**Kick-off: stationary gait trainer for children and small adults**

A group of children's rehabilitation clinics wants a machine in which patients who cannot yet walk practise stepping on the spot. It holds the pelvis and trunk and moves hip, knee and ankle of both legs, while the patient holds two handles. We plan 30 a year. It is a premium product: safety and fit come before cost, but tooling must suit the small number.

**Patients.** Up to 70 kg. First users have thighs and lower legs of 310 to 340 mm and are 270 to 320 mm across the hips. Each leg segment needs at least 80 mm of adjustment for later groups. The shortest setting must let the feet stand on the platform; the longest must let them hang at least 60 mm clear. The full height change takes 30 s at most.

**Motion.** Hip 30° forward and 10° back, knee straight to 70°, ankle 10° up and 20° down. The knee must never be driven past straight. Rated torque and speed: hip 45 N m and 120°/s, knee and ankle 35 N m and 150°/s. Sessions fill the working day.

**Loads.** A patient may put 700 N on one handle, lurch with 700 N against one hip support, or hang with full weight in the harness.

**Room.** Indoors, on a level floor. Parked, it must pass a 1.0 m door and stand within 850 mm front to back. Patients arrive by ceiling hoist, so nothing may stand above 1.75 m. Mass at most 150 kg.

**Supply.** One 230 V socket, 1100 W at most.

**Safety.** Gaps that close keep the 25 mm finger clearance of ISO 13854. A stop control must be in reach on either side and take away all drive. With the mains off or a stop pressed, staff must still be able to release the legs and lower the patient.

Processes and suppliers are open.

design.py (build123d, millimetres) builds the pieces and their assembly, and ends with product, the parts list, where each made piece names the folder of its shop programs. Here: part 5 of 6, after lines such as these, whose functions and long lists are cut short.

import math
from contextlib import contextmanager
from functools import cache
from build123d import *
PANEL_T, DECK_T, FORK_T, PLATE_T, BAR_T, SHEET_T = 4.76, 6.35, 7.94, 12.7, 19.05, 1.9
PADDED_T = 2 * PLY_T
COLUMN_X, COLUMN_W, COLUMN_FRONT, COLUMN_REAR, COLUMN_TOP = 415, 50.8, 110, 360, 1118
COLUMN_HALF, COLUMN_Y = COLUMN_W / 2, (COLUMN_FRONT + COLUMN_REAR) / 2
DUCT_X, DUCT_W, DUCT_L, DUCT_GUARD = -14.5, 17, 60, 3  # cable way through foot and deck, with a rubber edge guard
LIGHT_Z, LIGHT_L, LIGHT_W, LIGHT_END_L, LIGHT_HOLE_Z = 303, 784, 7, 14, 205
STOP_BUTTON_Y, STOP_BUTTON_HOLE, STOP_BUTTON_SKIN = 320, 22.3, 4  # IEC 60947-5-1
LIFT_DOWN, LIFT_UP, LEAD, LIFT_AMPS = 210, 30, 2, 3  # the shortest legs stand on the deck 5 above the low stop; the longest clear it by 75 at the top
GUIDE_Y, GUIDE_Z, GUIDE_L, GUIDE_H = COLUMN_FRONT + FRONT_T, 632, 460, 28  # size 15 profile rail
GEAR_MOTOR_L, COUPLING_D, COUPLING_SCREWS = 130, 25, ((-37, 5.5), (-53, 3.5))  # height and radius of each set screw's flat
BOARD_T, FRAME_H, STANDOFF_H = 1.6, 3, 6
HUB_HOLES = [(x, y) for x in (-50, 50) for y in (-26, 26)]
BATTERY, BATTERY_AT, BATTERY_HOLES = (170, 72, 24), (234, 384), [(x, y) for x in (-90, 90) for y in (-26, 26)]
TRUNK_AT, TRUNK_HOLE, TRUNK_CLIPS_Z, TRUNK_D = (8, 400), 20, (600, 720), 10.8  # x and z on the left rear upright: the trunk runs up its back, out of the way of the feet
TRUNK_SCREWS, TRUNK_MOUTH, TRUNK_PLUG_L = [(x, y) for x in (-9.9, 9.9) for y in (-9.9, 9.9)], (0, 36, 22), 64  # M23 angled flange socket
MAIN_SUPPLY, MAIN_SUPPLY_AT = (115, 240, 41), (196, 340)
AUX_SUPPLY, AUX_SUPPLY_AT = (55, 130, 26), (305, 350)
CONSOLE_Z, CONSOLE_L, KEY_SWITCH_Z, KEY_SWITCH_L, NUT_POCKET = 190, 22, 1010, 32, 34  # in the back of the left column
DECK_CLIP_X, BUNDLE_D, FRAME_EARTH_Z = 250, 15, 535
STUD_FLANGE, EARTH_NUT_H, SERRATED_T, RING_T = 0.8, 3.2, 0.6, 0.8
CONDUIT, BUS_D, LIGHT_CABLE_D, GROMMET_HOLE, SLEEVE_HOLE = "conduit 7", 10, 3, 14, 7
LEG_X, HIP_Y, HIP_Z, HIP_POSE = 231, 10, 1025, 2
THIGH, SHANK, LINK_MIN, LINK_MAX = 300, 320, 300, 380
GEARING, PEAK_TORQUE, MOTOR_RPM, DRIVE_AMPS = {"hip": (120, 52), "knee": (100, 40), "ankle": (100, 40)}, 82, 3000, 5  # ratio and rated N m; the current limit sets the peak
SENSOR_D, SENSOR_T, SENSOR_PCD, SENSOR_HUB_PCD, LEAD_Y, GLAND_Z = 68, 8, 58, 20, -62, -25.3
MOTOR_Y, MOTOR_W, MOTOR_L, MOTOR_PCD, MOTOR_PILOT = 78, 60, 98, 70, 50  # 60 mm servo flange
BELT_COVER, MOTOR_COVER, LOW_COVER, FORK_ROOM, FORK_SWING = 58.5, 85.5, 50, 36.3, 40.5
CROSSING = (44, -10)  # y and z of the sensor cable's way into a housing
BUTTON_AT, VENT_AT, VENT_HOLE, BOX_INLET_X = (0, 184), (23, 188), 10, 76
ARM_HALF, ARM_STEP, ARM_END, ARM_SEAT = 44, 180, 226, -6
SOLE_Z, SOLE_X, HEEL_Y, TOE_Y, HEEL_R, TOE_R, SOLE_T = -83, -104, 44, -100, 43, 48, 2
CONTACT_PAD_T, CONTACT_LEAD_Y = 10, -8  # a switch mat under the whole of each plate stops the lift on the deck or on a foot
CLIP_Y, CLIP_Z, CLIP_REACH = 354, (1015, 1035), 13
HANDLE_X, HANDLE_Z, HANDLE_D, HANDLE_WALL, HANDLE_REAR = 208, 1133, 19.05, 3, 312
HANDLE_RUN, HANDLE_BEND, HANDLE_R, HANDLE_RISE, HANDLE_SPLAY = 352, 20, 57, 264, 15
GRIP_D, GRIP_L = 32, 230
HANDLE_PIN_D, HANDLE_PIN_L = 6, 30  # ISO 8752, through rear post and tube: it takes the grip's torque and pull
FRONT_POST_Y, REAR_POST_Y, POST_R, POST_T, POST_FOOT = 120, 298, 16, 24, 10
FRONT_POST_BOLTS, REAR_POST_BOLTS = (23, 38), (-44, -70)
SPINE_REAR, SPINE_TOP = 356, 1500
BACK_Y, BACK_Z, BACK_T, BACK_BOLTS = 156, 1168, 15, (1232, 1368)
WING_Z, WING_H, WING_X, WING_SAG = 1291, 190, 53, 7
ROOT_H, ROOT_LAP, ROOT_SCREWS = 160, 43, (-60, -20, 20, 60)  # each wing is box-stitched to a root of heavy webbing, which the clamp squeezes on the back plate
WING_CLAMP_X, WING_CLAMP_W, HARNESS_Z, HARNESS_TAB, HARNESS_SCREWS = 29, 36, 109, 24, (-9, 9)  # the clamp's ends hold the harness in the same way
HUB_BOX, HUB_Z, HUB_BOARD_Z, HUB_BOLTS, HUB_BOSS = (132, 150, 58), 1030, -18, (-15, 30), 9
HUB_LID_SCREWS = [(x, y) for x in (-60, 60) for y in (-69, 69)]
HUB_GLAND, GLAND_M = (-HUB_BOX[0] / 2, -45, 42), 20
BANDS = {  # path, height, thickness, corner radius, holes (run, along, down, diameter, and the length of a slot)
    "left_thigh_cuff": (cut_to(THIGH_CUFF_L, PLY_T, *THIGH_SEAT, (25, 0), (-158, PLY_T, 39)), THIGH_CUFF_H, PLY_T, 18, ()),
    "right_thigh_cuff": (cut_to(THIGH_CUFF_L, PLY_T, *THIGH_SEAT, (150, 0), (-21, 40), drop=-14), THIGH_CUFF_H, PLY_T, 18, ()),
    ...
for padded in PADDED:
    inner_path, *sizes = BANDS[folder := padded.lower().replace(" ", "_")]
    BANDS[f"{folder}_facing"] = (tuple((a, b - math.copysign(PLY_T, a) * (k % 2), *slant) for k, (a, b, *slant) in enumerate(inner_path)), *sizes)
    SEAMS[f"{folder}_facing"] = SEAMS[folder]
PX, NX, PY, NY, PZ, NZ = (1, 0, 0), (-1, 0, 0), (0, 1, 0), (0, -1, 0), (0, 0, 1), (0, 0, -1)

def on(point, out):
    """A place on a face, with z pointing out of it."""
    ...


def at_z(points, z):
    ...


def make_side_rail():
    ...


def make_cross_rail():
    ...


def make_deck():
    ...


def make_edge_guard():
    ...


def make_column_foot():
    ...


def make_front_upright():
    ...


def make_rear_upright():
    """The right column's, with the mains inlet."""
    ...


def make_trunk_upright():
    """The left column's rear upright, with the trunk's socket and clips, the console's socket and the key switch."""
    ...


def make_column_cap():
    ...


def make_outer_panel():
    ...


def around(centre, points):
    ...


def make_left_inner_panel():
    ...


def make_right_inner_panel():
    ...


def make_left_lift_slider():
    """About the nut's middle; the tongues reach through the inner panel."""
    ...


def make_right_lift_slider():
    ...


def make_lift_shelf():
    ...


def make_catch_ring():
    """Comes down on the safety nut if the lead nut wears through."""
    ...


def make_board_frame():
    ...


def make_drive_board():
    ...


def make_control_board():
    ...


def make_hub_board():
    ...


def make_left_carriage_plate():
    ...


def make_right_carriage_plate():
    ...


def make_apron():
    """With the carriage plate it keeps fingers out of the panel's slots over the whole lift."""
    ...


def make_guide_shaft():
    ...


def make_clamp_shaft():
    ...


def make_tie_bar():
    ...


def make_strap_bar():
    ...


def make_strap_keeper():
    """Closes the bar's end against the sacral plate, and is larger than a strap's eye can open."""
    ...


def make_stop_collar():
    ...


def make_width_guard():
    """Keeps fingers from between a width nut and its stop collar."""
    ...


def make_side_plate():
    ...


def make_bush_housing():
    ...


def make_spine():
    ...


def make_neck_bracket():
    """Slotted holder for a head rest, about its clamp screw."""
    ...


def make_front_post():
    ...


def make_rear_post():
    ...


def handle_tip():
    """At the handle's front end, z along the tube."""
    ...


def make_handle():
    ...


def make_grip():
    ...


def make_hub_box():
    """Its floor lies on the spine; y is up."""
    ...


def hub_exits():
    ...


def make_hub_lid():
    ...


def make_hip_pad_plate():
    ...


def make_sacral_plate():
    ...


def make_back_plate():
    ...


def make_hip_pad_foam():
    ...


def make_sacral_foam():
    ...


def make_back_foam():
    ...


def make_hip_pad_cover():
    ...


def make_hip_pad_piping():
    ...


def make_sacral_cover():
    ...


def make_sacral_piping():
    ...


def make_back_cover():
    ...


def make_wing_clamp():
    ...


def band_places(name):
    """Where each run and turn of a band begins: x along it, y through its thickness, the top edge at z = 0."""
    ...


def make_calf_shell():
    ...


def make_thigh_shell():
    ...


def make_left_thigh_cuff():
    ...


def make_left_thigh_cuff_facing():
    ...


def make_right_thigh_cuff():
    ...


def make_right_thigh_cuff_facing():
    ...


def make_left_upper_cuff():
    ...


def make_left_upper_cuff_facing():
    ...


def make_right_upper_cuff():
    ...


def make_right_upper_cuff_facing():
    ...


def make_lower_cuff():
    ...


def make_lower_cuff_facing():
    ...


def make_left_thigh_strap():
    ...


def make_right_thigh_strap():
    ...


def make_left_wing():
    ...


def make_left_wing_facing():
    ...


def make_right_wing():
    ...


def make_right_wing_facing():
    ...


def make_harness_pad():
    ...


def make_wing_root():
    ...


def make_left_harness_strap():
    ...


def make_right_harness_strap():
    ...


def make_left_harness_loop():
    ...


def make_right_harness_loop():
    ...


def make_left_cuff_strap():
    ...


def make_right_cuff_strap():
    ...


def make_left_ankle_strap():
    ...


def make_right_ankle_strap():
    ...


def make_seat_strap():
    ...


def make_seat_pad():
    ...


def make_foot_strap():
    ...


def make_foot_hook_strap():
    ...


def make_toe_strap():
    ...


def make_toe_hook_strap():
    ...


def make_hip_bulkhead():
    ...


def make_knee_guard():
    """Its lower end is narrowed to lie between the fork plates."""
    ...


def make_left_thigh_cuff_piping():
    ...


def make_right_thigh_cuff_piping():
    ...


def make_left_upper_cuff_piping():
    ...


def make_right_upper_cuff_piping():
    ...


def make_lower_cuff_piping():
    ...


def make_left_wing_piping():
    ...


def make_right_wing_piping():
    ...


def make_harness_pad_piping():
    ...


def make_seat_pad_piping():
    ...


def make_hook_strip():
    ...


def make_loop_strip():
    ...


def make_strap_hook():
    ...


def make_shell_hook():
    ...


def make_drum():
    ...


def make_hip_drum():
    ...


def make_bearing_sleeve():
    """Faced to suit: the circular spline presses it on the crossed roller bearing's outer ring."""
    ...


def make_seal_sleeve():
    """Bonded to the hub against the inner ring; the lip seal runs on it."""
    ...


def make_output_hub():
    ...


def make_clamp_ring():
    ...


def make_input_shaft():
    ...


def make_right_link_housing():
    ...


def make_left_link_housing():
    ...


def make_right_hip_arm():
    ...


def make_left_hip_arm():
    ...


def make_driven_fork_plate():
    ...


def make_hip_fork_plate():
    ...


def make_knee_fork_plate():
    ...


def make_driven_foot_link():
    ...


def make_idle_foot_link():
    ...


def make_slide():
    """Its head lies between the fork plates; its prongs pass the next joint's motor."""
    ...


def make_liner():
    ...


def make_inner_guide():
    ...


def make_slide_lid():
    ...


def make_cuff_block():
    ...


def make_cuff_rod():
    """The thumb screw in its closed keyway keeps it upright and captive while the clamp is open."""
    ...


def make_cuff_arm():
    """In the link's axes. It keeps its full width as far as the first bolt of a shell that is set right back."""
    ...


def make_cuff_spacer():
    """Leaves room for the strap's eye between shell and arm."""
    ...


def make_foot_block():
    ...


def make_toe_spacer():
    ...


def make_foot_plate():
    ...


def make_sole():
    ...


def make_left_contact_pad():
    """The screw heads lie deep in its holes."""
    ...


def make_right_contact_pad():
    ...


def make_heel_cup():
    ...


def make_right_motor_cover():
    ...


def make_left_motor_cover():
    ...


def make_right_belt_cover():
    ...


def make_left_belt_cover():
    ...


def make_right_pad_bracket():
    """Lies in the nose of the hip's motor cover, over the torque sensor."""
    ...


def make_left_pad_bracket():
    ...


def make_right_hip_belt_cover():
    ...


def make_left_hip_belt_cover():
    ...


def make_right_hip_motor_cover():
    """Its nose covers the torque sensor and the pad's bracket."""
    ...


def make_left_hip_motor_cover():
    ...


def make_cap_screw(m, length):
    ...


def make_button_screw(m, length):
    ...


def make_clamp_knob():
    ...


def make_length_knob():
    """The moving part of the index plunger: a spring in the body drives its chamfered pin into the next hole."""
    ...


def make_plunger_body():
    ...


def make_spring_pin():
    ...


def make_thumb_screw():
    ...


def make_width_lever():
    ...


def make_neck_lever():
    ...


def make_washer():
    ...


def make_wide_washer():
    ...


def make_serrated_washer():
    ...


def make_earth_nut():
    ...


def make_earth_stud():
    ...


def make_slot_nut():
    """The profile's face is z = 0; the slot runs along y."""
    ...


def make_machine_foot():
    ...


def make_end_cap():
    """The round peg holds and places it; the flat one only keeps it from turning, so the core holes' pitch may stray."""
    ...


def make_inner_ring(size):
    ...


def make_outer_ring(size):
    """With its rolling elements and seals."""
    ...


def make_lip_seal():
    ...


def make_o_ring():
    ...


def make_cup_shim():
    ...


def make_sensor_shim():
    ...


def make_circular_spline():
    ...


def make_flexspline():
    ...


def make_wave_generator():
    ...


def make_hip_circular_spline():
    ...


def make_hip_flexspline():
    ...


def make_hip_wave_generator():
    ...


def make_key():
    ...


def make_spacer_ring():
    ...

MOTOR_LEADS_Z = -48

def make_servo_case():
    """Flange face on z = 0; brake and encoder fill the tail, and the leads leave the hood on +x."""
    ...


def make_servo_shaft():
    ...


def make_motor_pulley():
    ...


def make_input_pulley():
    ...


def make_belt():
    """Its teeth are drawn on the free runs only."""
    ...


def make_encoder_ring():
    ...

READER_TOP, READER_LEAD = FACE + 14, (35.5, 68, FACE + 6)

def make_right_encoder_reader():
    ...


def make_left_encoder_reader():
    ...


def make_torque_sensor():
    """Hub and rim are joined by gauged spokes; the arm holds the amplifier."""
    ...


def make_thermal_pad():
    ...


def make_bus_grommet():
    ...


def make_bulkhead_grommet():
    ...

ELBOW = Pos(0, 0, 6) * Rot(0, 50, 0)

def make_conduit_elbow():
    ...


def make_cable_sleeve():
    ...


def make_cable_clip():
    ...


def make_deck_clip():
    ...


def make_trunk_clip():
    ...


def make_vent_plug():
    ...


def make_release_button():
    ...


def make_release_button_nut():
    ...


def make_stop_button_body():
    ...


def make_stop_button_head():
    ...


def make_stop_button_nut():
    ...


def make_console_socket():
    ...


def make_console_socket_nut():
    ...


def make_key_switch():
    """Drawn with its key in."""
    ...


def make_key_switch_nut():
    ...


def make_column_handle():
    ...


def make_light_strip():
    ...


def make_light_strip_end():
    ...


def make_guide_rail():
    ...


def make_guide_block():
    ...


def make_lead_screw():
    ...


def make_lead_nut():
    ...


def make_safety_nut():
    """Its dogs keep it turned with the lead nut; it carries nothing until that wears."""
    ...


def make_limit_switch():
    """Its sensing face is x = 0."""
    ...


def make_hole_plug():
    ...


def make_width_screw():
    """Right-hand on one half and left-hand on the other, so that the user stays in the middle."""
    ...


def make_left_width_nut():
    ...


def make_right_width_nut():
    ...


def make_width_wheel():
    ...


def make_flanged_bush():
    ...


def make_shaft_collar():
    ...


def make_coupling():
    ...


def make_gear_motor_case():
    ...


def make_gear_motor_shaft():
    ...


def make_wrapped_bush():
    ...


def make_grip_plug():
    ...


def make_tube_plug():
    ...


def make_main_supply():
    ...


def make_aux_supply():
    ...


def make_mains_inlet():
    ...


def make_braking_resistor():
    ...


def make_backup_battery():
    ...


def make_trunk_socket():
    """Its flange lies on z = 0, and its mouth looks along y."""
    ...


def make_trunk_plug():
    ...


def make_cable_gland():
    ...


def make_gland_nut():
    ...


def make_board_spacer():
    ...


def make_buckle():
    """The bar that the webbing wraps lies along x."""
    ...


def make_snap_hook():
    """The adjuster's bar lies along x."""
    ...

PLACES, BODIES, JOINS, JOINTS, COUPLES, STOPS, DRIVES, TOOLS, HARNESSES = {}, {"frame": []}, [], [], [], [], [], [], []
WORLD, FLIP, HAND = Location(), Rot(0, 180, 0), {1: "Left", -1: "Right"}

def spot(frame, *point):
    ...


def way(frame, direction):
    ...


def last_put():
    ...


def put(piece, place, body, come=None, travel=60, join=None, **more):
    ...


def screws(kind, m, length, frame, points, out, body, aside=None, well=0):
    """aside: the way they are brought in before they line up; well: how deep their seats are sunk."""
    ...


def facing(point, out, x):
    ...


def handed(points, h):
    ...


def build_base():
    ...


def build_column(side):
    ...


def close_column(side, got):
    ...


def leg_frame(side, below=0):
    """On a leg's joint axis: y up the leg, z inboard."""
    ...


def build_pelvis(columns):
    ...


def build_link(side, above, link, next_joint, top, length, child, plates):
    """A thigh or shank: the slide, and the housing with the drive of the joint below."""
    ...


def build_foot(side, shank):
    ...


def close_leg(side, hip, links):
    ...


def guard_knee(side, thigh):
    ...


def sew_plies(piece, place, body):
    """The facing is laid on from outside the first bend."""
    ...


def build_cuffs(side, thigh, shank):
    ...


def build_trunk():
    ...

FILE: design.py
def sew_wing(side):
    name = f"{HAND[side].lower()}_wing"
    middle = Pos(0, BACK_Y + PANEL_T, WING_Z) * (WORLD if side > 0 else FLIP)
    place = middle * Pos(WING_X, 0, WING_H / 2 + WING_SAG * (side < 0))
    lining, outside = sew_plies(f"{HAND[side]} wing", place, "pelvis")
    put("Wing root", middle * Pos(WING_CLAMP_X - WING_CLAMP_W / 2, 0, ROOT_H / 2), "pelvis", PY, 15, (outside, "sew"))
    flap, (length, drop) = place * band_places(name)[-2], BANDS[name][0][-1]
    slope = math.degrees(math.atan2(drop, length))
    for k in range(4):
        if side > 0:
            strip, ply = flap * Pos(0, 0, -WING_H / 2) * Rot(0, slope, 0) * facing((42 + 38 * k, 0, 0), NY, PZ), lining
        else:
            strip, ply = flap * Pos(0, PADDED_T, -22 - 48 * k) * Rot(0, slope, 0) * facing((92, 0, 0), PY, PX), outside
        put("Hook strip" if side > 0 else "Loop strip", strip, "pelvis", way(strip, PZ), 5, (ply, "sew"))


def build_handle(side):
    body, inward = f"{HAND[side].lower()} hip carrier", (-side, 0, 0)
    front, rear = (Pos(side * HANDLE_X, y, HANDLE_Z) * Rot(0, 0, 90 - 90 * side) for y in (FRONT_POST_Y, REAR_POST_Y))
    put("Front post", front, body, PZ, 20)
    screws("Cap", 5, 16, front, [(x, 0, HIP_Z + ARM_HALF + POST_FOOT - HANDLE_Z) for x in FRONT_POST_BOLTS], PZ, body)
    eye_post = put("Rear post", rear, body, inward, 20)
    screws("Cap", 5, 25, rear, [(-10, 0, z) for z in REAR_POST_BOLTS], NX, body, (0, 0, 130), 8)
    place = Pos(side * HANDLE_X, HANDLE_REAR, HANDLE_Z) * Rot(0, side * HANDLE_SPLAY, 0)
    tube, tip = put("Handle", place, body, NY, 220), place * handle_tip()
    pin = place * on((0, REAR_POST_Y - HANDLE_REAR, 0), inward)
    put("Spring pin", pin, body, way(pin, PZ), HANDLE_PIN_L + 5, (eye_post, "press"))
    for post in (front, rear):
        screws("Set", 6, 6, post, [(0, 0, HANDLE_D / 2 + 6)], PZ, body)
    put("Grip", tip, body, way(tip, PZ), GRIP_L + 5, (tube, "glue"))
    put("Grip plug", tip, body, way(tip, PZ), 20, (tube, "press"))  # the ribs of both plugs are drawn as squeezed
    put("Tube plug", place * on((0, 0, 0), PY), body, PY, 15, (tube, "press"))


HUB = facing((0, SPINE_REAR, HUB_Z), PY, NX)


def build_hub():
    box = put("Hub box", HUB, "pelvis", PY)
    screws("Button", 5, 12, HUB, [(0, y, 4) for y in HUB_BOLTS], PZ, "pelvis")
    board = put("Hub board", HUB * Pos(0, HUB_BOARD_Z, HUB_BOSS), "pelvis", PY, 70)
    screws("Tapping", 2.9, 9.5, HUB, at_z(around((0, HUB_BOARD_Z), HUB_HOLES), HUB_BOSS + BOARD_T), PZ, "pelvis")
    exits = [put("Bus grommet", HUB * on(p, out), "pelvis", way(HUB, out), 15, (box, "snap")) for p, out in hub_exits()]
    seat = HUB * facing(HUB_GLAND, NX, PY)
    gland = put("Cable gland", seat, "pelvis", way(seat, PZ), 15)
    put("Gland nut", seat, "pelvis", path=[[-10, 0, 0], [0, 40, 0]])
    return board, exits, gland

# ---------------------------------------------------------------- wiring

# Rails: 230 V from the fused, switched inlet feeds the main supply (48 V, 21 A) and the aux supply (24 V, 5 A).
# On the control board 48 V passes a 20 A fuse and two monitored DC relays in series; their second poles switch the brake rail (24 V, 2.5 A fuse).
# Each stop button opens both coil circuits, so it takes away the torque and sets all brakes, whatever the processors do.
# The key switch and the braking resistor's thermal switch lie in the same chain. At "off" the key also switches the battery's output off.
# The battery in the left column keeps the logic's 24 V up through a fuse of its own, and never reaches the 48 V rail: without mains no drive is live.
# Rescue, with or without mains or a pressed stop button: the release buttons let the legs hang straight, and the key, held at "lower", puts the two lift drives alone
# on the battery (2 x 3 A); they run down in step at 7 mm/s until a contact pad or the low limit trips.
# The lift runs down only while both ankles keep reporting their pad's end resistor.
# The trunk (18 A) takes the three rails and CAN at 500 kbit/s to the hub; from there a screened bus (5 A; fuses T6.3 A and 1 A) reaches each hip, knee and ankle.
# A leg drive takes 5 A at rated torque and full speed. The joints reach that in turn, and the controller holds their sum to 18 A; the lift runs only while they stand.
# Each drive board: J2 motor (5 A, 10 A peak) and brake (0.3 A), J3 motor encoder, J4 joint encoder, J5 torque sensor, J7 light strip, J8 limit switches or contact pad.
# The release button on J6 feeds the brake straight from the battery's 24 V.
# The two lift drives (4 A fuses), the braking resistor (T1 A) and the socket for the therapist's screen hang on the control board.

def plug(board, ref, **more):
    return {"board": board, "ref": ref, **more}


def terminal(copy, by, frame, point, out, row, **more):
    return {"on": copy, "by": by, "at": spot(frame, *point), "out": way(frame, out), "row": way(frame, row), **more}


def place_of(copy):
    piece, _, k = copy.rpartition("-")
    return PLACES[piece][int(k) - 1]


def in_grommet(copy):
    seat = place_of(copy) * (ELBOW * Pos(0, 0, 6) if "elbow" in copy else WORLD)
    return {"by": copy, "at": spot(seat, 0, 0, 0), "along": way(seat, PZ)}


def in_clip(copy, bore=BUS_D):
    return {"by": copy, "at": spot(place_of(copy), CLIP_REACH, 0, bore / 2 + 1), "along": way(place_of(copy), PY)}


def led(frame, h, *points):
    return [spot(frame, *p) for p in handed(points, h)]


def wires(start, end, rows):
    """rows: net, pin at the start, pin at the end, wire, amps."""
    return [[net, f"{start}.{a}", f"{end}.{b}", wire, amps] for net, a, b, wire, amps in rows]


SENSOR_CABLE, BUS_CABLE, TRUNK_CABLE = "3x0.08 screened robot", "6x0.25 twisted-pair screened robot", "10x1 twisted-pair screened robot"  # the screens end on GND
CABLES = {"2x0.08": 2.4, "4x0.08": 2.8, "2x0.14": LIGHT_CABLE_D, "3x0.08": 2.6, "4x0.14": 3.8, "6x0.14": 4.4, SENSOR_CABLE: 2.8, BUS_CABLE: 6.2, TRUNK_CABLE: TRUNK_D}  # cores x mm2: jacket


def cable(size, start, end, rows):
    """rows: net, pin at the start, pin at the end, colour, amps."""
    return [{"kind": f"{size} cable", "d": CABLES[size], "from": start, "to": end, "cores": [[net, str(a), str(b), colour, amps] for net, a, b, colour, amps in rows]}]


def harness(name, after, ends, runs, rows, holds=None):
    HARNESSES.append({"name": name, "after": after, "ends": ends, "holds": holds or {}, "runs": runs,
                      "wires": [row for row in rows if isinstance(row, list)], "cables": [row for row in rows if isinstance(row, dict)]})


def covered(cover, *via):
    return {"via": list(via), "cover": cover}


def signals(*nets, amps=0.1):
    return [(net, k, k, colour, amps) for k, (net, colour) in enumerate(zip(nets, ("red", "black", "white", "green", "yellow", "grey")), 1)]


def strip(frame, point, along, body):
    """Where a jacket ends."""
    return {"by": "strip", "at": spot(frame, *point), "along": way(frame, along), "body": body}


def bus(start, end, ref, amps=DRIVE_AMPS):
    """Its cores run on singly from the ends of the jacket to the plugs."""
    rows = [("+48V", "red", 0.5, amps), ("+24V", "orange", 0.25, 0.4), ("CANH", "yellow", 0.25, 0.05), ("GND", "black", 0.5, amps + 0.4), ("+24V_BRAKE", "blue", 0.25, 0.3), ("CANL", "green", 0.25, 0.05)]
    cores = [(net, k, k, f"{mm2} mm2 flex {colour}", current) for k, (net, colour, mm2, current) in enumerate(rows, 1)]
    fused = [(f"{net}_{ref}>{net}", *rest) for net, *rest in cores[:2]] + cores[2:]
    jacketed = [(net, k, k, f"{colour} {mm2} mm2", current) for k, (net, colour, mm2, current) in enumerate(rows, 1)]
    return wires(start, f"{start} strip", fused) + cable(BUS_CABLE, f"{start} strip", f"{end} strip", jacketed) + wires(f"{end} strip", end, cores)


def bus_plug(board, ref, **more):
    return plug(board, ref, amps=5.5, **more)  # six-way Micro-Fit with AWG20 contacts


PHASES = [(net, k, k + 1, f"AWG20 silicone {colour}", DRIVE_AMPS) for k, (net, colour) in enumerate(zip("UVW", ("red", "white", "black")), 1)]
BRAKE = [("BRAKE", 4, 1, "AWG24 silicone yellow", 0.3), ("GND", 5, 5, "AWG24 silicone blue", 0.3)]
TRUNK = [*[("+48V", k, k, "red", 6) for k in (1, 2, 3)], ("+24V", 4, 4, "orange", 0.6), ("+24V_BRAKE", 5, 5, "blue", 1.8), ("CANH", 6, 6, "yellow", 0.05),
         *[("GND", k, k, "black", 6.8) for k in (7, 8, 9)], ("CANL", 12, 12, "green", 0.05)]
TRUNK_CORES = [(net, a, b, f"1 mm2 flex {colour}", amps) for net, a, b, colour, amps in TRUNK]
MOTOR_ENCODER = cable("4x0.08", "unit", "drive", signals("+3V3", "GND", "ENC_A", "ENC_B"))
JOINT_ENCODER = cable("4x0.08", "unit", "drive", signals("+3V3", "GND", "SSI_CLK", "SSI_DATA"))
TORQUE = signals("+3V3", "GND", "TORQUE_IN")
RELEASE_LEAD = cable("2x0.08", "button", "drive", signals("+24V_OUT", "BRAKE", amps=0.3))


def wire_joint(name, got, h, power, encoder, reader):
    """The leads that stay on one link; each way is a free length and its points."""
    board, case, frame = got["board"], got["motor"][0], got["frame"]
    for what, end, ref, rows, (length, *points) in (
            ("motor", terminal(case, "lead", place_of(case), (MOTOR_W / 2 + 6, 6 * h, MOTOR_LEADS_Z + 2), PX, PY, pitch=2), "J2", wires("unit", "drive", PHASES + BRAKE), power),
            ("motor encoder", terminal(case, "lead", place_of(case), (MOTOR_W / 2 + 6, 5 * h, MOTOR_LEADS_Z - 2), PX, PY, pitch=1), "J3", MOTOR_ENCODER, encoder),
            ("joint encoder", terminal(got["reader"], "lead", frame, handed([READER_LEAD], h)[0], PY, PX, pitch=1), "J4", JOINT_ENCODER, reader)):
        harness(f"{name} {what}", got["wired after"], {"unit": end, "drive": plug(board, ref, fitted_in_place=ref == "J4")}, [["unit", length, *led(frame, h, *points), "drive"]], rows)


def wire_torque(name, got, after, holds, inside, loop, onward, pad_way=None):
    """From the sensor on the driven link, in a loop round the joint, to the drive board. At the ankle the contact pad's wires go with it."""
    ends = {"sensor": terminal(got["sensor"], "lead", got["fork"], (0, LEAD_Y, GLAND_Z), PZ, PY, pitch=1.2), "drive": plug(got["board"], "J5", fitted_in_place=True)}
    runs = [["sensor", *inside, "low"], covered(CONDUIT, "low", *loop, "high"), ["high", *onward, "drive"]]
    rows = cable(SENSOR_CABLE, "sensor", "drive", TORQUE)
    if pad_way:
        end, below, above = pad_way
        ends |= {"pad": end, "guard": plug(got["board"], "J8", fitted_in_place=True)}
        runs += [["pad", *below, "low"], ["high", *above, "guard"]]
        rows += wires("pad", "guard", [("GND", 1, 2, "AWG28 silicone black", 0.01), ("GUARD_A", 2, 3, "AWG28 silicone grey", 0.01)])
    harness(f"{name} torque sensor", after, ends, runs, rows, dict(zip(("low", "high"), holds)))


def wire_leg(side, after, hub, hip, thigh, shank):
    hand, h, (hub_board, exits, _), k = HAND[side], -side, hub, side < 0
    wire_joint(f"{hand} hip", hip, h, (75, (-5, 124, -44), (6, 138, -64)), (90, (0, 124, -48), (22, 136, -60)), (190, (35, 92, 32), (27, 112, 34), (14, 113, 22), (15, 113, -26), (28, 118, -48), (35, 134, -52)))
    button = terminal(hip["button"], "lead", place_of(hip["button"]), (0, 0, -9), NZ, PX, pitch=1.2)
    harness(f"{hand} hip release", hip["wired after"], {"button": button, "drive": plug(hip["board"], "J6")}, [["button", 58, "drive"]], RELEASE_LEAD)
    for name, link in ((f"{hand} knee", thigh), (f"{hand} ankle", shank)):
        wire_joint(name, link, h, (88, (62, 87, -30), (83, 96, -12)), (84, (60, 83, -32), (77, 83, -8)), (80, (41, 84, 31), (62, 88, 31), (75, 85, 12)))
        button = terminal(link["button"], "lead", link["frame"], (9.5 * h, BUTTON_AT[1], 7.5 - LOW_COVER), (h, 0, 0), PY, pitch=1.2)
        harness(f"{name} release", after, {"button": button, "drive": plug(link["board"], "J6")},
                [["button", 170, *led(link["frame"], h, (32, 172, -42), (54, 148, -35), (76, 122, -24), (77, 96, -8)), "drive"]], RELEASE_LEAD)
    head = leg_frame(side)
    wire_torque(f"{hand} hip", hip, after, (in_grommet(thigh["head sleeve"]), in_clip(hip["sensor clip"])), [63, *led(head, h, (-5, LEAD_Y, 5))],
                [205, *led(hip["frame"], h, (-25, -68, 0), (25, -58, -6), (52, -10, -12))], [135, *led(hip["frame"], h, (48, 76, -22), (44, 90, -31), (37, 99, -40), (36, 118, -54), (30, 140, -56))])
    frame = thigh["frame"]
    wire_torque(f"{hand} knee", thigh, after, (in_grommet(shank["head sleeve"]), in_grommet(thigh["sleeve"])), [63, *led(frame, h, (-5, LEAD_Y, -5))],
                [252, *led(frame, h, (-114, -48, 0), (-120, 22, -8))], [240, *led(frame, h, (-10, *CROSSING), (24, 44, -28), (41, 58, -37), (43, 82, -38), (58, 100, -34), (82, 98, -16))])
    frame, contact = shank["frame"], shank["contact pad"]
    pad_end = terminal(contact, "solder", place_of(contact), (-side * SOLE_X, CONTACT_LEAD_Y, 0), PZ, PY, pitch=1.3, after=contact)
    wire_torque(f"{hand} ankle", shank, after, (in_grommet(shank["foot sleeve"]), in_grommet(shank["sleeve"])), [60, *led(frame, h, (5, LEAD_Y, -5))],
                [205, *led(frame, h, (90, -50, -28), (119, 22, -12))], [125, *led(frame, h, (74, 104, -12), (70, 128, 0), (80, 116, 20), (82, 98, 14))],
                (pad_end, [68, *led(frame, h, (CONTACT_LEAD_Y, -76, 0), (0, LEAD_Y - 2, 0))], [66, *led(frame, h, (76, 100, 3 - 12 * h))]))
    for name, got, body, branch, clips, in_hub, at_drive, ways in (
            ("hip", hip, f"{hand.lower()} hip carrier", k, [], 26, [42], [(290, (150, 380, 1010), (165, 290, 1005))]),
            ("knee", thigh, thigh["body"], 2 + k, hip["clips"][:1], 66, [70, *led(thigh["frame"], h, (68, 124, 14), (82, 138, 5))], [(235, (170, 405, 1075)), (575, (170, 320, 800), (165, 200, 795))]),
            ("ankle", shank, shank["body"], 4 + k, hip["clips"][1:], 92, [70, *led(frame, h, (68, 124, 14), (82, 138, 5))], [(255, (190, 405, 1098)), (900, (285, 380, 660), (295, 280, 470))])):
        ref, holds = f"J{2 + branch}", {"hub exit": in_grommet(exits[branch]), **{"clip": in_clip(c) for c in clips}, "entry": in_grommet(got["grommet"])}
        outside = [covered(CONDUIT, a, length, *led(WORLD, side, *points), b) for a, b, (length, *points) in zip(holds, list(holds)[1:], ways)]
        ends = {"hub": bus_plug(hub_board, ref, fitted_in_place=True, keyed="all six carry the same bus, and may be swapped"), "drive": bus_plug(got["board"], "J1", fitted_in_place=True),
                "hub strip": strip(place_of(exits[branch]), (0, 0, -9), PZ, "pelvis"), "drive strip": strip(place_of(got["grommet"]), (0, 0, -9), NZ, body)}
        harness(f"{hand} {name} bus", after, ends, [["hub", in_hub, "hub strip", 9, "hub exit"], *outside, ["entry", 9, "drive strip", *at_drive, "drive"]], bus("hub", "drive", ref), holds)


def stop_lead(side, column):
    """The stop button's end, and its holds down the rear upright."""
    at = side * COLUMN_X
    end = terminal(column["stop"], "ferrule", WORLD, (at, STOP_BUTTON_Y, COLUMN_TOP - 40), NZ, PX, pitch=4)
    holds = {name: {"by": "tape", "on": column["upright"], "at": [at + side * 18, COLUMN_REAR - BAR_T - 2.5, z], "along": list(PZ)} for name, z in (("top", 975), ("second", 830), ("third", 685), ("low", 540))}
    return end, holds, [["stop", 105, "top", 147, "second", 147, "third", 147, "low"]]


def wire_columns(after, deck, columns, hub):
    left, right, (clips, deck_clipped) = columns[1], columns[-1], deck
    control = left["control"]
    for side, column in columns.items():
        hand, case, board = HAND[side], column["motor"][0], column["board"]
        for what, x, ref, rows in (("motor", 8, "J2", wires("unit", "drive", [(*row[:4], LIFT_AMPS) for row in PHASES])), ("encoder", -8, "J3", MOTOR_ENCODER)):
            end = terminal(case, "lead", place_of(case), (x, 0, -GEAR_MOTOR_L), NZ, PX, pitch=2)
            harness(f"{hand} lift {what}", after, {"unit": end, "drive": plug(board, ref)}, [["unit", 122, *led(WORLD, side, (COLUMN_X + x, 255, 465)), "drive"]], rows)
        lamp = terminal(column["light"], "lead", place_of(column["light"]), (0, LIGHT_W / 2, -LIGHT_END_L), NZ, PY, pitch=1.5)
        harness(f"{hand} light", after, {"strip": lamp, "drive": plug(board, "J7", fitted_in_place=True)},
                [["strip", 108, *led(WORLD, side, (392, 103, 255), (410, 92, 215)), "upright", 385, *led(WORLD, side, (COLUMN_X, 140, LIGHT_HOLE_Z), (432, 156, 212), (436, 160, 250), (436, 200, 400), (425, 280, 430)), "drive"]],
                cable("2x0.14", "strip", "drive", signals("+24V_OUT", "GND", amps=0.25)), {"upright": in_grommet(column["sleeve"])})
        ends = {end: terminal(column[f"{end} limit"], "lead", place_of(column[f"{end} limit"]), (17, -6 * side, 4), (0, -side, 0), PX, pitch=1) for end in ("low", "high")}
        holds = {name: {"by": "tape", "on": column["panel"], "at": [side * (COLUMN_X - COLUMN_HALF + 2.5), y, z], "along": list(PZ)} for name, y, z in (("top", 325, 920), ("second", 325, 780), ("third", 325, 640))}
        holds["both"] = {"at": [side * (COLUMN_X - 12), 325, 528], "along": list(PZ)}
        harness(f"{hand} lift limits", after, ends | {"drive": plug(board, "J8")},
                [["high", 108, "top", 141, "second", 141, "third", 116, *led(WORLD, side, (400.3, 325, 612), (400.3, 325, 594)), "both"], ["low", 72, "both"], ["both", 100, *led(WORLD, side, (424, 306, 490)), "drive"]],
                [c for end, k, net in (("low", 0, "GUARD_A"), ("high", 3, "GUARD_B")) for c in cable("3x0.08", end, "drive", [(n, a, b + k, *rest) for n, a, b, *rest in signals("+24V_OUT", "GND", net, amps=0.02)])], holds)
    end, holds, runs = stop_lead(1, left)
    harness("Left stop", after, {"stop": end, "control": plug(control, "J5")}, runs + [["low", 310, [432, 325, 400], [430, 230, 360], "control"]],
            cable("4x0.14", "stop", "control", signals("STOP_FEED", "STOP_A", "STOP_FEED", "STOP_B")), holds)
    key = terminal(left["key"], "lead", place_of(left["key"]), (0, -11, 4 - KEY_SWITCH_L), NY, PX, pitch=1.2)
    holds = {name: {"by": "tape", "on": left["upright"], "at": [COLUMN_X + 22.5, COLUMN_REAR - BAR_T - 2.5, z], "along": list(PZ)} for name, z in (("top", 900), ("second", 765), ("third", 630), ("low", 495))}
    harness("Key switch", after, {"key": key, "control": plug(control, "J10")}, [["key", 104, "top", 136, "second", 136, "third", 136, "low", 265, [437, 315, 440], [437, 240, 390], [432, 212, 345], "control"]],
            cable("6x0.14", "key", "control", signals("KEY_FEED", "KEY_ON", "KEY_FEED", "LOWER", "UPS_ON", "GND")), holds)
    ends = {"control": bus_plug(control, "J3", keyed="both carry the same bus"), "drive": bus_plug(left["board"], "J1"),
            "control strip": strip(WORLD, (430, 266, 355), (0, 0.4, 1), "frame"), "drive strip": strip(WORLD, (430, 290, 415), (0, 0.4, 1), "frame")}
    harness("Left lift bus", after, ends, [["control", 42, "control strip", 65, "drive strip", 45, "drive"]], bus("control", "drive", "J3", LIFT_AMPS))
    battery = terminal(left["battery"], "lead", place_of(left["battery"]), (-10, -10, BATTERY[2]), PZ, PX, pitch=3)
    harness("Battery", after, {"battery": battery, "control": plug(control, "J9")}, [["battery", 72, "control"]],
            wires("battery", "control", [("+24V_MAINS", 1, 1, "AWG18 flex orange", 1), ("UPS_ON", 2, 2, "AWG22 flex yellow", 0.01),
                                         *[("+24V_BATTERY", k, k, "AWG18 flex red", 4) for k in (3, 6)], *[("GND", k, k, "AWG18 flex black", 4) for k in (4, 5)]]))
    socket = terminal(left["socket"], "lead", place_of(left["socket"]), (0, 0, -CONSOLE_L), NZ, PX, pitch=1.2)
    harness("Console", after, {"socket": socket, "control": plug(control, "J8")}, [["socket", 175, [432, 300, 185], [434, 225, 178], "panel", 150, [415, 177, 235], [428, 177, 285], "control"]],
            cable("4x0.08", "socket", "control", signals("+3V3", "GND", "TX", "RX")), {"panel": {"by": "tape", "on": left["panel"], "at": [COLUMN_X - COLUMN_HALF + 2, 182, 185], "along": [0, -0.7, 0.7]}})
    resistor = terminal(left["resistor"], "lead", place_of(left["resistor"]), (0, -34, 12), NY, PX, pitch=5)
    harness("Braking resistor", after, {"resistor": resistor, "control": plug(control, "J7")}, [["resistor", 175, [422, 170, 415], [432, 178, 350], "control"]],
            wires("resistor", "control", [("+48V_CHOP", 1, 1, "AWG20 silicone white", 2), ("CHOP", 2, 2, "AWG20 silicone white", 2),
                                          ("KEY_ON", 3, 3, "AWG22 silicone blue", 0.5), ("STOP_FEED", 4, 4, "AWG22 silicone blue", 0.5)]))
    socket = terminal(left["trunk socket"], "lead", place_of(left["trunk socket"]), (0, 0, 0), NZ, PX, pitch=1)
    harness("Trunk socket", after, {"socket": socket, "control": plug(control, "J2", fitted_in_place=True)}, [covered("twisted", "socket", 150, [426, 325, 400], [433, 292, 365], "control")], wires("socket", "control", TRUNK_CORES))
    ends = {"column": terminal(left["trunk socket"], "M23 12", place_of(left["trunk plug"]), (0, 0, TRUNK_PLUG_L), PZ, PX, drawn=left["trunk plug"], amps=8),
            "hub": plug(hub[0], "J1", fitted_in_place=True), "strip": strip(place_of(hub[2]), (0, 0, -16), NZ, "pelvis")}
    harness("Trunk", after, ends, [["column", 102, "low clip", 121, "high clip", 560, [385, 376, 940], [230, 396, 995], "gland", 16, "strip", 75, "hub"]],
            cable(TRUNK_CABLE, "column", "strip", TRUNK) + wires("strip", "hub", TRUNK_CORES),
            {"low clip": in_clip(left["trunk clips"][0], TRUNK_D), "high clip": in_clip(left["trunk clips"][1], TRUNK_D), "gland": in_grommet(hub[2])})

    def block_of(piece, size, x):
        return terminal(right[piece], "ferrule", place_of(right[piece]), (x, -size[1] / 2, 12), NY, PX, pitch=5)

    def on_stud(name, out):
        return terminal(right[name], "ring M4", place_of(right[name]), (0, 0, STUD_FLANGE + EARTH_NUT_H), out, PZ)

    inlet = terminal(right["inlet"], "spade 4.8", place_of(right["inlet"]), (0, 8, -24), NZ, PX, pitch=8)
    mains = [("L", 1, 1, "1 mm2 brown", 5), ("N", 2, 2, "1 mm2 blue", 5), ("PE", 3, 3, "1 mm2 green-yellow", 0)]
    harness("Mains", after, {"inlet": inlet, "earth": on_stud("earth", NX), "main": block_of("Main supply", MAIN_SUPPLY, 35), "aux": block_of("Aux supply", AUX_SUPPLY, -14)},
            [covered("sleeve", "inlet", 61, "fork", 70, "tee", 66, "main"), covered("sleeve", "aux", 110, "fork"), ["tee", 56, "earth"]],
            wires("inlet", "main", mains) + wires("main", "aux", [(*row[:4], 0.6) for row in mains]) + wires("inlet", "earth", [("PE", 3, 1, "1 mm2 green-yellow", 0)]),
            {"fork": {"at": [-428, 268, 200], "along": list(NY)}, "tee": {"at": [-428, 205, 185], "along": list(NY)}})
    ends = {"column": on_stud("bonding", NX), "panel": on_stud("stud", PX), "frame": terminal(right["frame earth"], "ring M4", WORLD, (-COLUMN_X, GUIDE_Y + SERRATED_T, FRAME_EARTH_Z), NZ, PY)}
    harness("Panel earth", after, ends, [["column", 130, "panel"], ["column", 130, [-402, 195, 485], [-412, 150, 478], "frame"]],
            [wire for end in ("panel", "frame") for wire in wires("column", end, [("PE", 1, 1, "1 mm2 green-yellow", 0)])])

    end, holds, runs = stop_lead(-1, right)  # this harness is clipped under the deck before that goes on, and plugged last
    ends = {"stop": end, "drive": bus_plug(right["board"], "J1"), "main": block_of("Main supply", MAIN_SUPPLY, -30), "aux": block_of("Aux supply", AUX_SUPPLY, 15),
            "feed": plug(control, "J1"), "lift": bus_plug(control, "J4", keyed="both carry the same bus"), "chain": plug(control, "J6"),
            "lift strip": strip(WORLD, (408, COLUMN_Y, 200), (0.4, 0, 1), "frame"), "drive strip": strip(WORLD, (-432, 290, 410), PZ, "frame")}
    ends, holds = ({name: entry | {"after": after} for name, entry in entries.items()} for entries in (ends, holds))
    duct = COLUMN_X + DUCT_X
    holds |= {"right": {"at": [-duct, COLUMN_Y, 150], "along": list(PZ)}, "right clip": in_clip(clips[0], BUNDLE_D), "left clip": in_clip(clips[1], BUNDLE_D),
              "left": {"at": [duct, COLUMN_Y, 160], "along": list(PZ)}}
    runs += [["low", 425, [-432, 300, 330], [-420, 266, 240], "right"], ["drive", 50, "drive strip", 272, [-420, 264, 250], "right"], ["main", 70, "right"], ["aux", 146, "right"],
             covered("sleeve", "right", 205, [20 - duct, COLUMN_Y, 95], "right clip", 495, "left clip", 215, [duct - 20, COLUMN_Y, 95], "left"),
             ["left", 130, "feed"], ["left", 41, "lift strip", 62, "lift"], ["left", 100, "chain"]]
    feed = [("+48V_IN", k, k, "AWG16 flex red", 6.7) for k in (1, 2, 3)] + [("GND", k, k + 1, "AWG16 flex black", 6.7) for k in (4, 5, 6)]  # they bear all that the supply can give
    harness("Cross", deck_clipped, ends, runs, wires("main", "feed", feed) + wires("aux", "feed", [("+24V_IN", 1, 4, "AWG18 flex orange", 4), ("GND", 2, 8, "AWG18 flex black", 4)])
            + bus("lift", "drive", "J4", LIFT_AMPS) + cable("4x0.14", "stop", "chain", signals("STOP_A", "COIL_A", "STOP_B", "COIL_B")), holds)


# ---------------------------------------------------------------- the whole

def build():
    deck = build_base()
    columns = {side: build_column(side) for side in (-1, 1)}
    hips = build_pelvis(columns)
    hub, legs = build_hub(), {}
    for side in (-1, 1):
        hand = HAND[side].lower()
        thigh = build_link(side, hips[side], "thigh", "knee", 0, THIGH, f"{hand} upper shank", ("Driven fork plate", "Knee fork plate"))
        shank = build_link(side, thigh, "shank", "ankle", THIGH, SHANK, f"{hand} foot", ("Driven foot link", "Idle foot link"))
        build_foot(side, shank)
        legs[side] = thigh, shank
    last_open = last_put()
    for side in (-1, 1):
        close_leg(side, hips[side], legs[side])
        guard_knee(side, legs[side][0])
        close_column(side, columns[side])
    put("Hub lid", HUB * Pos(0, 0, HUB_BOX[2]), "pelvis", PY, 20)
    screws("Tapping", 2.9, 9.5, HUB, at_z(HUB_LID_SCREWS, HUB_BOX[2] + SHEET_T), PZ, "pelvis")
    wire_columns(last_open, deck, columns, hub)
    for side in (-1, 1):
        wire_leg(side, last_open, hub, hips[side], *legs[side])
        build_handle(side)
        build_cuffs(side, *legs[side])
    build_trunk()


def stride(lead, trail):
    return [{"move": {f"{lead} hip": hip, f"{lead} knee": knee, f"{lead} ankle": ankle, f"{trail} hip": other_hip, f"{trail} knee": other_knee, f"{trail} ankle": other_ankle}, "seconds": 1.1}
            for hip, knee, ankle, other_hip, other_knee, other_ankle in ((20, 60, 5, 0, 6, 5), (26, 5, 8, -14, 14, -15))]


def copies(piece, shape):
    return [place * shape for place in PLACES[piece]]


if __name__ == "__main__":
    build()
    assembly = Compound(children=[
        *copies("Cross rail", make_cross_rail()),  # Cross rail
        *copies("Slot nut", make_slot_nut()),  # Slot nut
        *copies("Side rail", make_side_rail()),  # Side rail
        *copies("Machine foot", make_machine_foot()),  # Machine foot
        *copies("End cap", make_end_cap()),  # End cap
        *copies("Deck", make_deck()),  # Deck
        *copies("Edge guard", make_edge_guard()),  # Edge guard
        *copies("Deck clip", make_deck_clip()),  # Deck clip
        *copies("Column foot", make_column_foot()),  # Column foot
        *copies("Front upright", make_front_upright()),  # Front upright
        *copies("Rear upright", make_rear_upright()),  # Rear upright
        *copies("Washer", make_washer()),  # Washer
        *copies("Guide rail", make_guide_rail()),  # Guide rail
        *copies("Guide block", make_guide_block()),  # Guide block
        *copies("Left lift slider", make_left_lift_slider()),  # Left lift slider
        *copies("Right lift slider", make_right_lift_slider()),  # Right lift slider
        *copies("Lead nut", make_lead_nut()),  # Lead nut
        *copies("Safety nut", make_safety_nut()),  # Safety nut
        *copies("Catch ring", make_catch_ring()),  # Catch ring
        *copies("Lift shelf", make_lift_shelf()),  # Lift shelf
        *copies("Bearing 3201 inner ring", make_inner_ring("3201")),  # Bearing 3201 inner ring
        *copies("Bearing 3201 outer ring", make_outer_ring("3201")),  # Bearing 3201 outer ring
        *copies("Wide washer", make_wide_washer()),  # Wide washer
        *copies("Coupling", make_coupling()),  # Coupling
        *copies("Lead screw", make_lead_screw()),  # Lead screw
        *copies("Gear motor case", make_gear_motor_case()),  # Gear motor case
        *copies("Gear motor shaft", make_gear_motor_shaft()),  # Gear motor shaft
        *copies("Bearing 6800 inner ring", make_inner_ring("6800")),  # Bearing 6800 inner ring
        *copies("Bearing 6800 outer ring", make_outer_ring("6800")),  # Bearing 6800 outer ring
        *copies("Column cap", make_column_cap()),  # Column cap
        *copies("Stop button body", make_stop_button_body()),  # Stop button body
        *copies("Stop button head", make_stop_button_head()),  # Stop button head
        *copies("Stop button nut", make_stop_button_nut()),  # Stop button nut
        *copies("Hole plug", make_hole_plug()),  # Hole plug
        *copies("Vent plug", make_vent_plug()),  # Vent plug
        *copies("Right inner panel", make_right_inner_panel()),  # Right inner panel
        *copies("Earth stud", make_earth_stud()),  # Earth stud
        *copies("Earth nut", make_earth_nut()),  # Earth nut
        *copies("Serrated washer", make_serrated_washer()),  # Serrated washer
        *copies("Limit switch", make_limit_switch()),  # Limit switch
        *copies("Light strip", make_light_strip()),  # Light strip
        *copies("Light strip end", make_light_strip_end()),  # Light strip end
        *copies("Cable sleeve", make_cable_sleeve()),  # Cable sleeve
        *copies("Board frame", make_board_frame()),  # Board frame
        *copies("Thermal pad", make_thermal_pad()),  # Thermal pad
        *copies("Drive board", make_drive_board()),  # Drive board
        *copies("Main supply", make_main_supply()),  # Main supply
        *copies("Aux supply", make_aux_supply()),  # Aux supply
        *copies("Mains inlet", make_mains_inlet()),  # Mains inlet
        *copies("Trunk upright", make_trunk_upright()),  # Trunk upright
        *copies("Left inner panel", make_left_inner_panel()),  # Left inner panel
        *copies("Board spacer", make_board_spacer()),  # Board spacer
        *copies("Control board", make_control_board()),  # Control board
        *copies("Braking resistor", make_braking_resistor()),  # Braking resistor
        *copies("Backup battery", make_backup_battery()),  # Backup battery
        *copies("Trunk socket", make_trunk_socket()),  # Trunk socket
        *copies("Trunk plug", make_trunk_plug()),  # Trunk plug
        *copies("Trunk clip", make_trunk_clip()),  # Trunk clip
        *copies("Console socket", make_console_socket()),  # Console socket
        *copies("Console socket nut", make_console_socket_nut()),  # Console socket nut
        *copies("Key switch", make_key_switch()),  # Key switch
        *copies("Key switch nut", make_key_switch_nut()),  # Key switch nut
        *copies("Spine", make_spine()),  # Spine
        *copies("Guide shaft", make_guide_shaft()),  # Guide shaft
        *copies("Clamp shaft", make_clamp_shaft()),  # Clamp shaft
        *copies("Strap bar", make_strap_bar()),  # Strap bar
        *copies("Seat strap", make_seat_strap()),  # Seat strap
        *copies("Seat pad", make_seat_pad()),  # Seat pad
        *copies("Buckle", make_buckle()),  # Buckle
        *copies("Snap hook", make_snap_hook()),  # Snap hook
        *copies("Strap keeper", make_strap_keeper()),  # Strap keeper
        *copies("Width screw", make_width_screw()),  # Width screw
        *copies("Width wheel", make_width_wheel()),  # Width wheel
        *copies("Shaft collar", make_shaft_collar()),  # Shaft collar
        *copies("Stop collar", make_stop_collar()),  # Stop collar
        *copies("Right width nut", make_right_width_nut()),  # Right width nut
        *copies("Width guard", make_width_guard()),  # Width guard
        *copies("Right hip arm", make_right_hip_arm()),  # Right hip arm
        *copies("Hip drum", make_hip_drum()),  # Hip drum
        *copies("Lip seal", make_lip_seal()),  # Lip seal
        *copies("Bearing roller inner ring", make_inner_ring("roller")),  # Bearing roller inner ring
        *copies("Bearing roller outer ring", make_outer_ring("roller")),  # Bearing roller outer ring
        *copies("Bearing sleeve", make_bearing_sleeve()),  # Bearing sleeve
        *copies("Output hub", make_output_hub()),  # Output hub
        *copies("Seal sleeve", make_seal_sleeve()),  # Seal sleeve
        *copies("Bearing 686 inner ring", make_inner_ring("686")),  # Bearing 686 inner ring
        *copies("Bearing 686 outer ring", make_outer_ring("686")),  # Bearing 686 outer ring
        *copies("Cup shim", make_cup_shim()),  # Cup shim
        *copies("Hip flexspline", make_hip_flexspline()),  # Hip flexspline
        *copies("Clamp ring", make_clamp_ring()),  # Clamp ring
        *copies("O ring", make_o_ring()),  # O ring
        *copies("Hip circular spline", make_hip_circular_spline()),  # Hip circular spline
        *copies("Input shaft", make_input_shaft()),  # Input shaft
        *copies("Key", make_key()),  # Key
        *copies("Hip wave generator", make_hip_wave_generator()),  # Hip wave generator
        *copies("Spacer ring", make_spacer_ring()),  # Spacer ring
        *copies("Bearing 608 inner ring", make_inner_ring("608")),  # Bearing 608 inner ring
        *copies("Bearing 608 outer ring", make_outer_ring("608")),  # Bearing 608 outer ring
        *copies("Servo case", make_servo_case()),  # Servo case
        *copies("Servo shaft", make_servo_shaft()),  # Servo shaft
        *copies("Hip fork plate", make_hip_fork_plate()),  # Hip fork plate
        *copies("Bearing 6806 inner ring", make_inner_ring("6806")),  # Bearing 6806 inner ring
        *copies("Bearing 6806 outer ring", make_outer_ring("6806")),  # Bearing 6806 outer ring
        *copies("Encoder ring", make_encoder_ring()),  # Encoder ring
        *copies("Right encoder reader", make_right_encoder_reader()),  # Right encoder reader
        *copies("Input pulley", make_input_pulley()),  # Input pulley
        *copies("Motor pulley", make_motor_pulley()),  # Motor pulley
        *copies("Belt", make_belt()),  # Belt
        *copies("Driven fork plate", make_driven_fork_plate()),  # Driven fork plate
        *copies("Sensor shim", make_sensor_shim()),  # Sensor shim
        *copies("Torque sensor", make_torque_sensor()),  # Torque sensor
        *copies("Side plate", make_side_plate()),  # Side plate
        *copies("Hip bulkhead", make_hip_bulkhead()),  # Hip bulkhead
        *copies("Bulkhead grommet", make_bulkhead_grommet()),  # Bulkhead grommet
        *copies("Release button", make_release_button()),  # Release button
        *copies("Release button nut", make_release_button_nut()),  # Release button nut
        *copies("Bush housing", make_bush_housing()),  # Bush housing
        *copies("Wrapped bush", make_wrapped_bush()),  # Wrapped bush
        *copies("Cable clip", make_cable_clip()),  # Cable clip
        *copies("Right carriage plate", make_right_carriage_plate()),  # Right carriage plate
        *copies("Flanged bush", make_flanged_bush()),  # Flanged bush
        *copies("Tie bar", make_tie_bar()),  # Tie bar
        *copies("Width lever", make_width_lever()),  # Width lever
        *copies("Left width nut", make_left_width_nut()),  # Left width nut
        *copies("Left hip arm", make_left_hip_arm()),  # Left hip arm
        *copies("Left encoder reader", make_left_encoder_reader()),  # Left encoder reader
        *copies("Left carriage plate", make_left_carriage_plate()),  # Left carriage plate
        *copies("Apron", make_apron()),  # Apron
        *copies("Hub box", make_hub_box()),  # Hub box
        *copies("Hub board", make_hub_board()),  # Hub board
        *copies("Bus grommet", make_bus_grommet()),  # Bus grommet
        *copies("Cable gland", make_cable_gland()),  # Cable gland
        *copies("Gland nut", make_gland_nut()),  # Gland nut
        *copies("Right link housing", make_right_link_housing()),  # Right link housing
        *copies("Liner", make_liner()),  # Liner
        *copies("Inner guide", make_inner_guide()),  # Inner guide
        *copies("Slide lid", make_slide_lid()),  # Slide lid
        *copies("Slide", make_slide()),  # Slide
        *copies("Plunger body", make_plunger_body()),  # Plunger body
        *copies("Length knob", make_length_knob()),  # Length knob
        *copies("Drum", make_drum()),  # Drum
        *copies("Flexspline", make_flexspline()),  # Flexspline
        *copies("Circular spline", make_circular_spline()),  # Circular spline
        *copies("Wave generator", make_wave_generator()),  # Wave generator
        *copies("Knee fork plate", make_knee_fork_plate()),  # Knee fork plate
        *copies("Conduit elbow", make_conduit_elbow()),  # Conduit elbow
        *copies("Cuff block", make_cuff_block()),  # Cuff block
        *copies("Right belt cover", make_right_belt_cover()),  # Right belt cover
        *copies("Idle foot link", make_idle_foot_link()),  # Idle foot link
        *copies("Driven foot link", make_driven_foot_link()),  # Driven foot link
        *copies("Foot block", make_foot_block()),  # Foot block
        *copies("Toe spacer", make_toe_spacer()),  # Toe spacer
        *copies("Clamp knob", make_clamp_knob()),  # Clamp knob
        *copies("Foot plate", make_foot_plate()),  # Foot plate
        *copies("Sole", make_sole()),  # Sole
        *copies("Heel cup", make_heel_cup()),  # Heel cup
        *copies("Left contact pad", make_left_contact_pad()),  # Left contact pad
        *copies("Right contact pad", make_right_contact_pad()),  # Right contact pad
        *copies("Foot strap", make_foot_strap()),  # Foot strap
        *copies("Foot hook strap", make_foot_hook_strap()),  # Foot hook strap
        *copies("Toe strap", make_toe_strap()),  # Toe strap
        *copies("Toe hook strap", make_toe_hook_strap()),  # Toe hook strap
        *copies("Thumb screw", make_thumb_screw()),  # Thumb screw
        *copies("Left link housing", make_left_link_housing()),  # Left link housing
        *copies("Left belt cover", make_left_belt_cover()),  # Left belt cover
        *copies("Right hip belt cover", make_right_hip_belt_cover()),  # Right hip belt cover

        *copies("Right hip motor cover", make_right_hip_motor_cover()),  # Right hip motor cover
        *copies("Left pad bracket", make_left_pad_bracket()),  # Left pad bracket
        *copies("Right pad bracket", make_right_pad_bracket()),  # Right pad bracket
        *copies("Hip pad plate", make_hip_pad_plate()),  # Hip pad plate
        *copies("Hip pad foam", make_hip_pad_foam()),  # Hip pad foam
        *copies("Hip pad cover", make_hip_pad_cover()),  # Hip pad cover
        *copies("Hip pad piping", make_hip_pad_piping()),  # Hip pad piping
        *copies("Sacral piping", make_sacral_piping()),  # Sacral piping
        *copies("Left thigh cuff piping", make_left_thigh_cuff_piping()),  # Left thigh cuff piping
        *copies("Right thigh cuff piping", make_right_thigh_cuff_piping()),  # Right thigh cuff piping
        *copies("Left upper cuff piping", make_left_upper_cuff_piping()),  # Left upper cuff piping
        *copies("Right upper cuff piping", make_right_upper_cuff_piping()),  # Right upper cuff piping
        *copies("Lower cuff piping", make_lower_cuff_piping()),  # Lower cuff piping
        *copies("Left wing piping", make_left_wing_piping()),  # Left wing piping
        *copies("Right wing piping", make_right_wing_piping()),  # Right wing piping
        *copies("Harness pad piping", make_harness_pad_piping()),  # Harness pad piping
        *copies("Seat pad piping", make_seat_pad_piping()),  # Seat pad piping
        *copies("Knee guard", make_knee_guard()),  # Knee guard
        *copies("Right motor cover", make_right_motor_cover()),  # Right motor cover
        *copies("Outer panel", make_outer_panel()),  # Outer panel
        *copies("Column handle", make_column_handle()),  # Column handle
        *copies("Left hip belt cover", make_left_hip_belt_cover()),  # Left hip belt cover
        *copies("Left hip motor cover", make_left_hip_motor_cover()),  # Left hip motor cover
        *copies("Left motor cover", make_left_motor_cover()),  # Left motor cover
        *copies("Hub lid", make_hub_lid()),  # Hub lid
        *copies("Front post", make_front_post()),  # Front post
        *copies("Rear post", make_rear_post()),  # Rear post
        *copies("Spring pin", make_spring_pin()),  # Spring pin
        *copies("Handle", make_handle()),  # Handle
        *copies("Grip", make_grip()),  # Grip
        *copies("Grip plug", make_grip_plug()),  # Grip plug
        *copies("Tube plug", make_tube_plug()),  # Tube plug
        *copies("Cuff rod", make_cuff_rod()),  # Cuff rod
        *copies("Cuff arm", make_cuff_arm()),  # Cuff arm
        *copies("Cuff spacer", make_cuff_spacer()),  # Cuff spacer
        *copies("Thigh shell", make_thigh_shell()),  # Thigh shell
        *copies("Shell hook", make_shell_hook()),  # Shell hook
        *copies("Right thigh strap", make_right_thigh_strap()),  # Right thigh strap
        *copies("Strap hook", make_strap_hook()),  # Strap hook
        *copies("Right thigh cuff", make_right_thigh_cuff()),  # Right thigh cuff
        *copies("Right thigh cuff facing", make_right_thigh_cuff_facing()),  # Right thigh cuff facing
        *copies("Calf shell", make_calf_shell()),  # Calf shell
        *copies("Right cuff strap", make_right_cuff_strap()),  # Right cuff strap
        *copies("Right ankle strap", make_right_ankle_strap()),  # Right ankle strap
        *copies("Right upper cuff", make_right_upper_cuff()),  # Right upper cuff
        *copies("Right upper cuff facing", make_right_upper_cuff_facing()),  # Right upper cuff facing
        *copies("Lower cuff", make_lower_cuff()),  # Lower cuff
        *copies("Lower cuff facing", make_lower_cuff_facing()),  # Lower cuff facing
        *copies("Left thigh strap", make_left_thigh_strap()),  # Left thigh strap
        *copies("Left thigh cuff", make_left_thigh_cuff()),  # Left thigh cuff
        *copies("Left thigh cuff facing", make_left_thigh_cuff_facing()),  # Left thigh cuff facing
        *copies("Left cuff strap", make_left_cuff_strap()),  # Left cuff strap
        *copies("Left ankle strap", make_left_ankle_strap()),  # Left ankle strap
        *copies("Left upper cuff", make_left_upper_cuff()),  # Left upper cuff
        *copies("Left upper cuff facing", make_left_upper_cuff_facing()),  # Left upper cuff facing
        *copies("Sacral plate", make_sacral_plate()),  # Sacral plate
        *copies("Sacral foam", make_sacral_foam()),  # Sacral foam
        *copies("Sacral cover", make_sacral_cover()),  # Sacral cover
        *copies("Back plate", make_back_plate()),  # Back plate
        *copies("Back foam", make_back_foam()),  # Back foam
        *copies("Back cover", make_back_cover()),  # Back cover
        *copies("Neck bracket", make_neck_bracket()),  # Neck bracket
        *copies("Neck lever", make_neck_lever()),  # Neck lever
        *copies("Right wing", make_right_wing()),  # Right wing
        *copies("Right wing facing", make_right_wing_facing()),  # Right wing facing
        *copies("Loop strip", make_loop_strip()),  # Loop strip
        *copies("Harness pad", make_harness_pad()),  # Harness pad
        *copies("Left harness strap", make_left_harness_strap()),  # Left harness strap
        *copies("Right harness strap", make_right_harness_strap()),  # Right harness strap
        *copies("Left harness loop", make_left_harness_loop()),  # Left harness loop
        *copies("Right harness loop", make_right_harness_loop()),  # Right harness loop
        *copies("Wing root", make_wing_root()),  # Wing root
        *copies("Wing clamp", make_wing_clamp()),  # Wing clamp
        *copies("Left wing", make_left_wing()),  # Left wing
        *copies("Left wing facing", make_left_wing_facing()),  # Left wing facing
        *copies("Hook strip", make_hook_strip()),  # Hook strip
        *copies("Button screw M4x12", make_button_screw(4, 12)),  # Button screw M4x12
        *copies("Bright button screw M4x12", make_button_screw(4, 12)),  # Bright button screw M4x12
        *copies("Bright button screw M4x6", make_button_screw(4, 6)),  # Bright button screw M4x6
        *copies("Button screw M4x16", make_button_screw(4, 16)),  # Button screw M4x16
        *copies("Button screw M4x8", make_button_screw(4, 8)),  # Button screw M4x8
        *copies("Button screw M5x12", make_button_screw(5, 12)),  # Button screw M5x12
        *copies("Button screw M5x16", make_button_screw(5, 16)),  # Button screw M5x16
        *copies("Button screw M6x12", make_button_screw(6, 12)),  # Button screw M6x12
        *copies("Button screw M8x20", make_button_screw(8, 20)),  # Button screw M8x20
        *copies("Cap screw M3x10", make_cap_screw(3, 10)),  # Cap screw M3x10
        *copies("Cap screw M3x12", make_cap_screw(3, 12)),  # Cap screw M3x12
        *copies("Cap screw M3x16", make_cap_screw(3, 16)),  # Cap screw M3x16
        *copies("Cap screw M3x8", make_cap_screw(3, 8)),  # Cap screw M3x8
        *copies("Cap screw M4x12", make_cap_screw(4, 12)),  # Cap screw M4x12
        *copies("Cap screw M4x16", make_cap_screw(4, 16)),  # Cap screw M4x16
        *copies("Cap screw M4x20", make_cap_screw(4, 20)),  # Cap screw M4x20
        *copies("Cap screw M4x25", make_cap_screw(4, 25)),  # Cap screw M4x25
        *copies("Cap screw M4x45", make_cap_screw(4, 45)),  # Cap screw M4x45
        *copies("Cap screw M4x8", make_cap_screw(4, 8)),  # Cap screw M4x8
        *copies("Cap screw M5x10", make_cap_screw(5, 10)),  # Cap screw M5x10
        *copies("Cap screw M5x14", make_cap_screw(5, 14)),  # Cap screw M5x14
        *copies("Cap screw M5x16", make_cap_screw(5, 16)),  # Cap screw M5x16
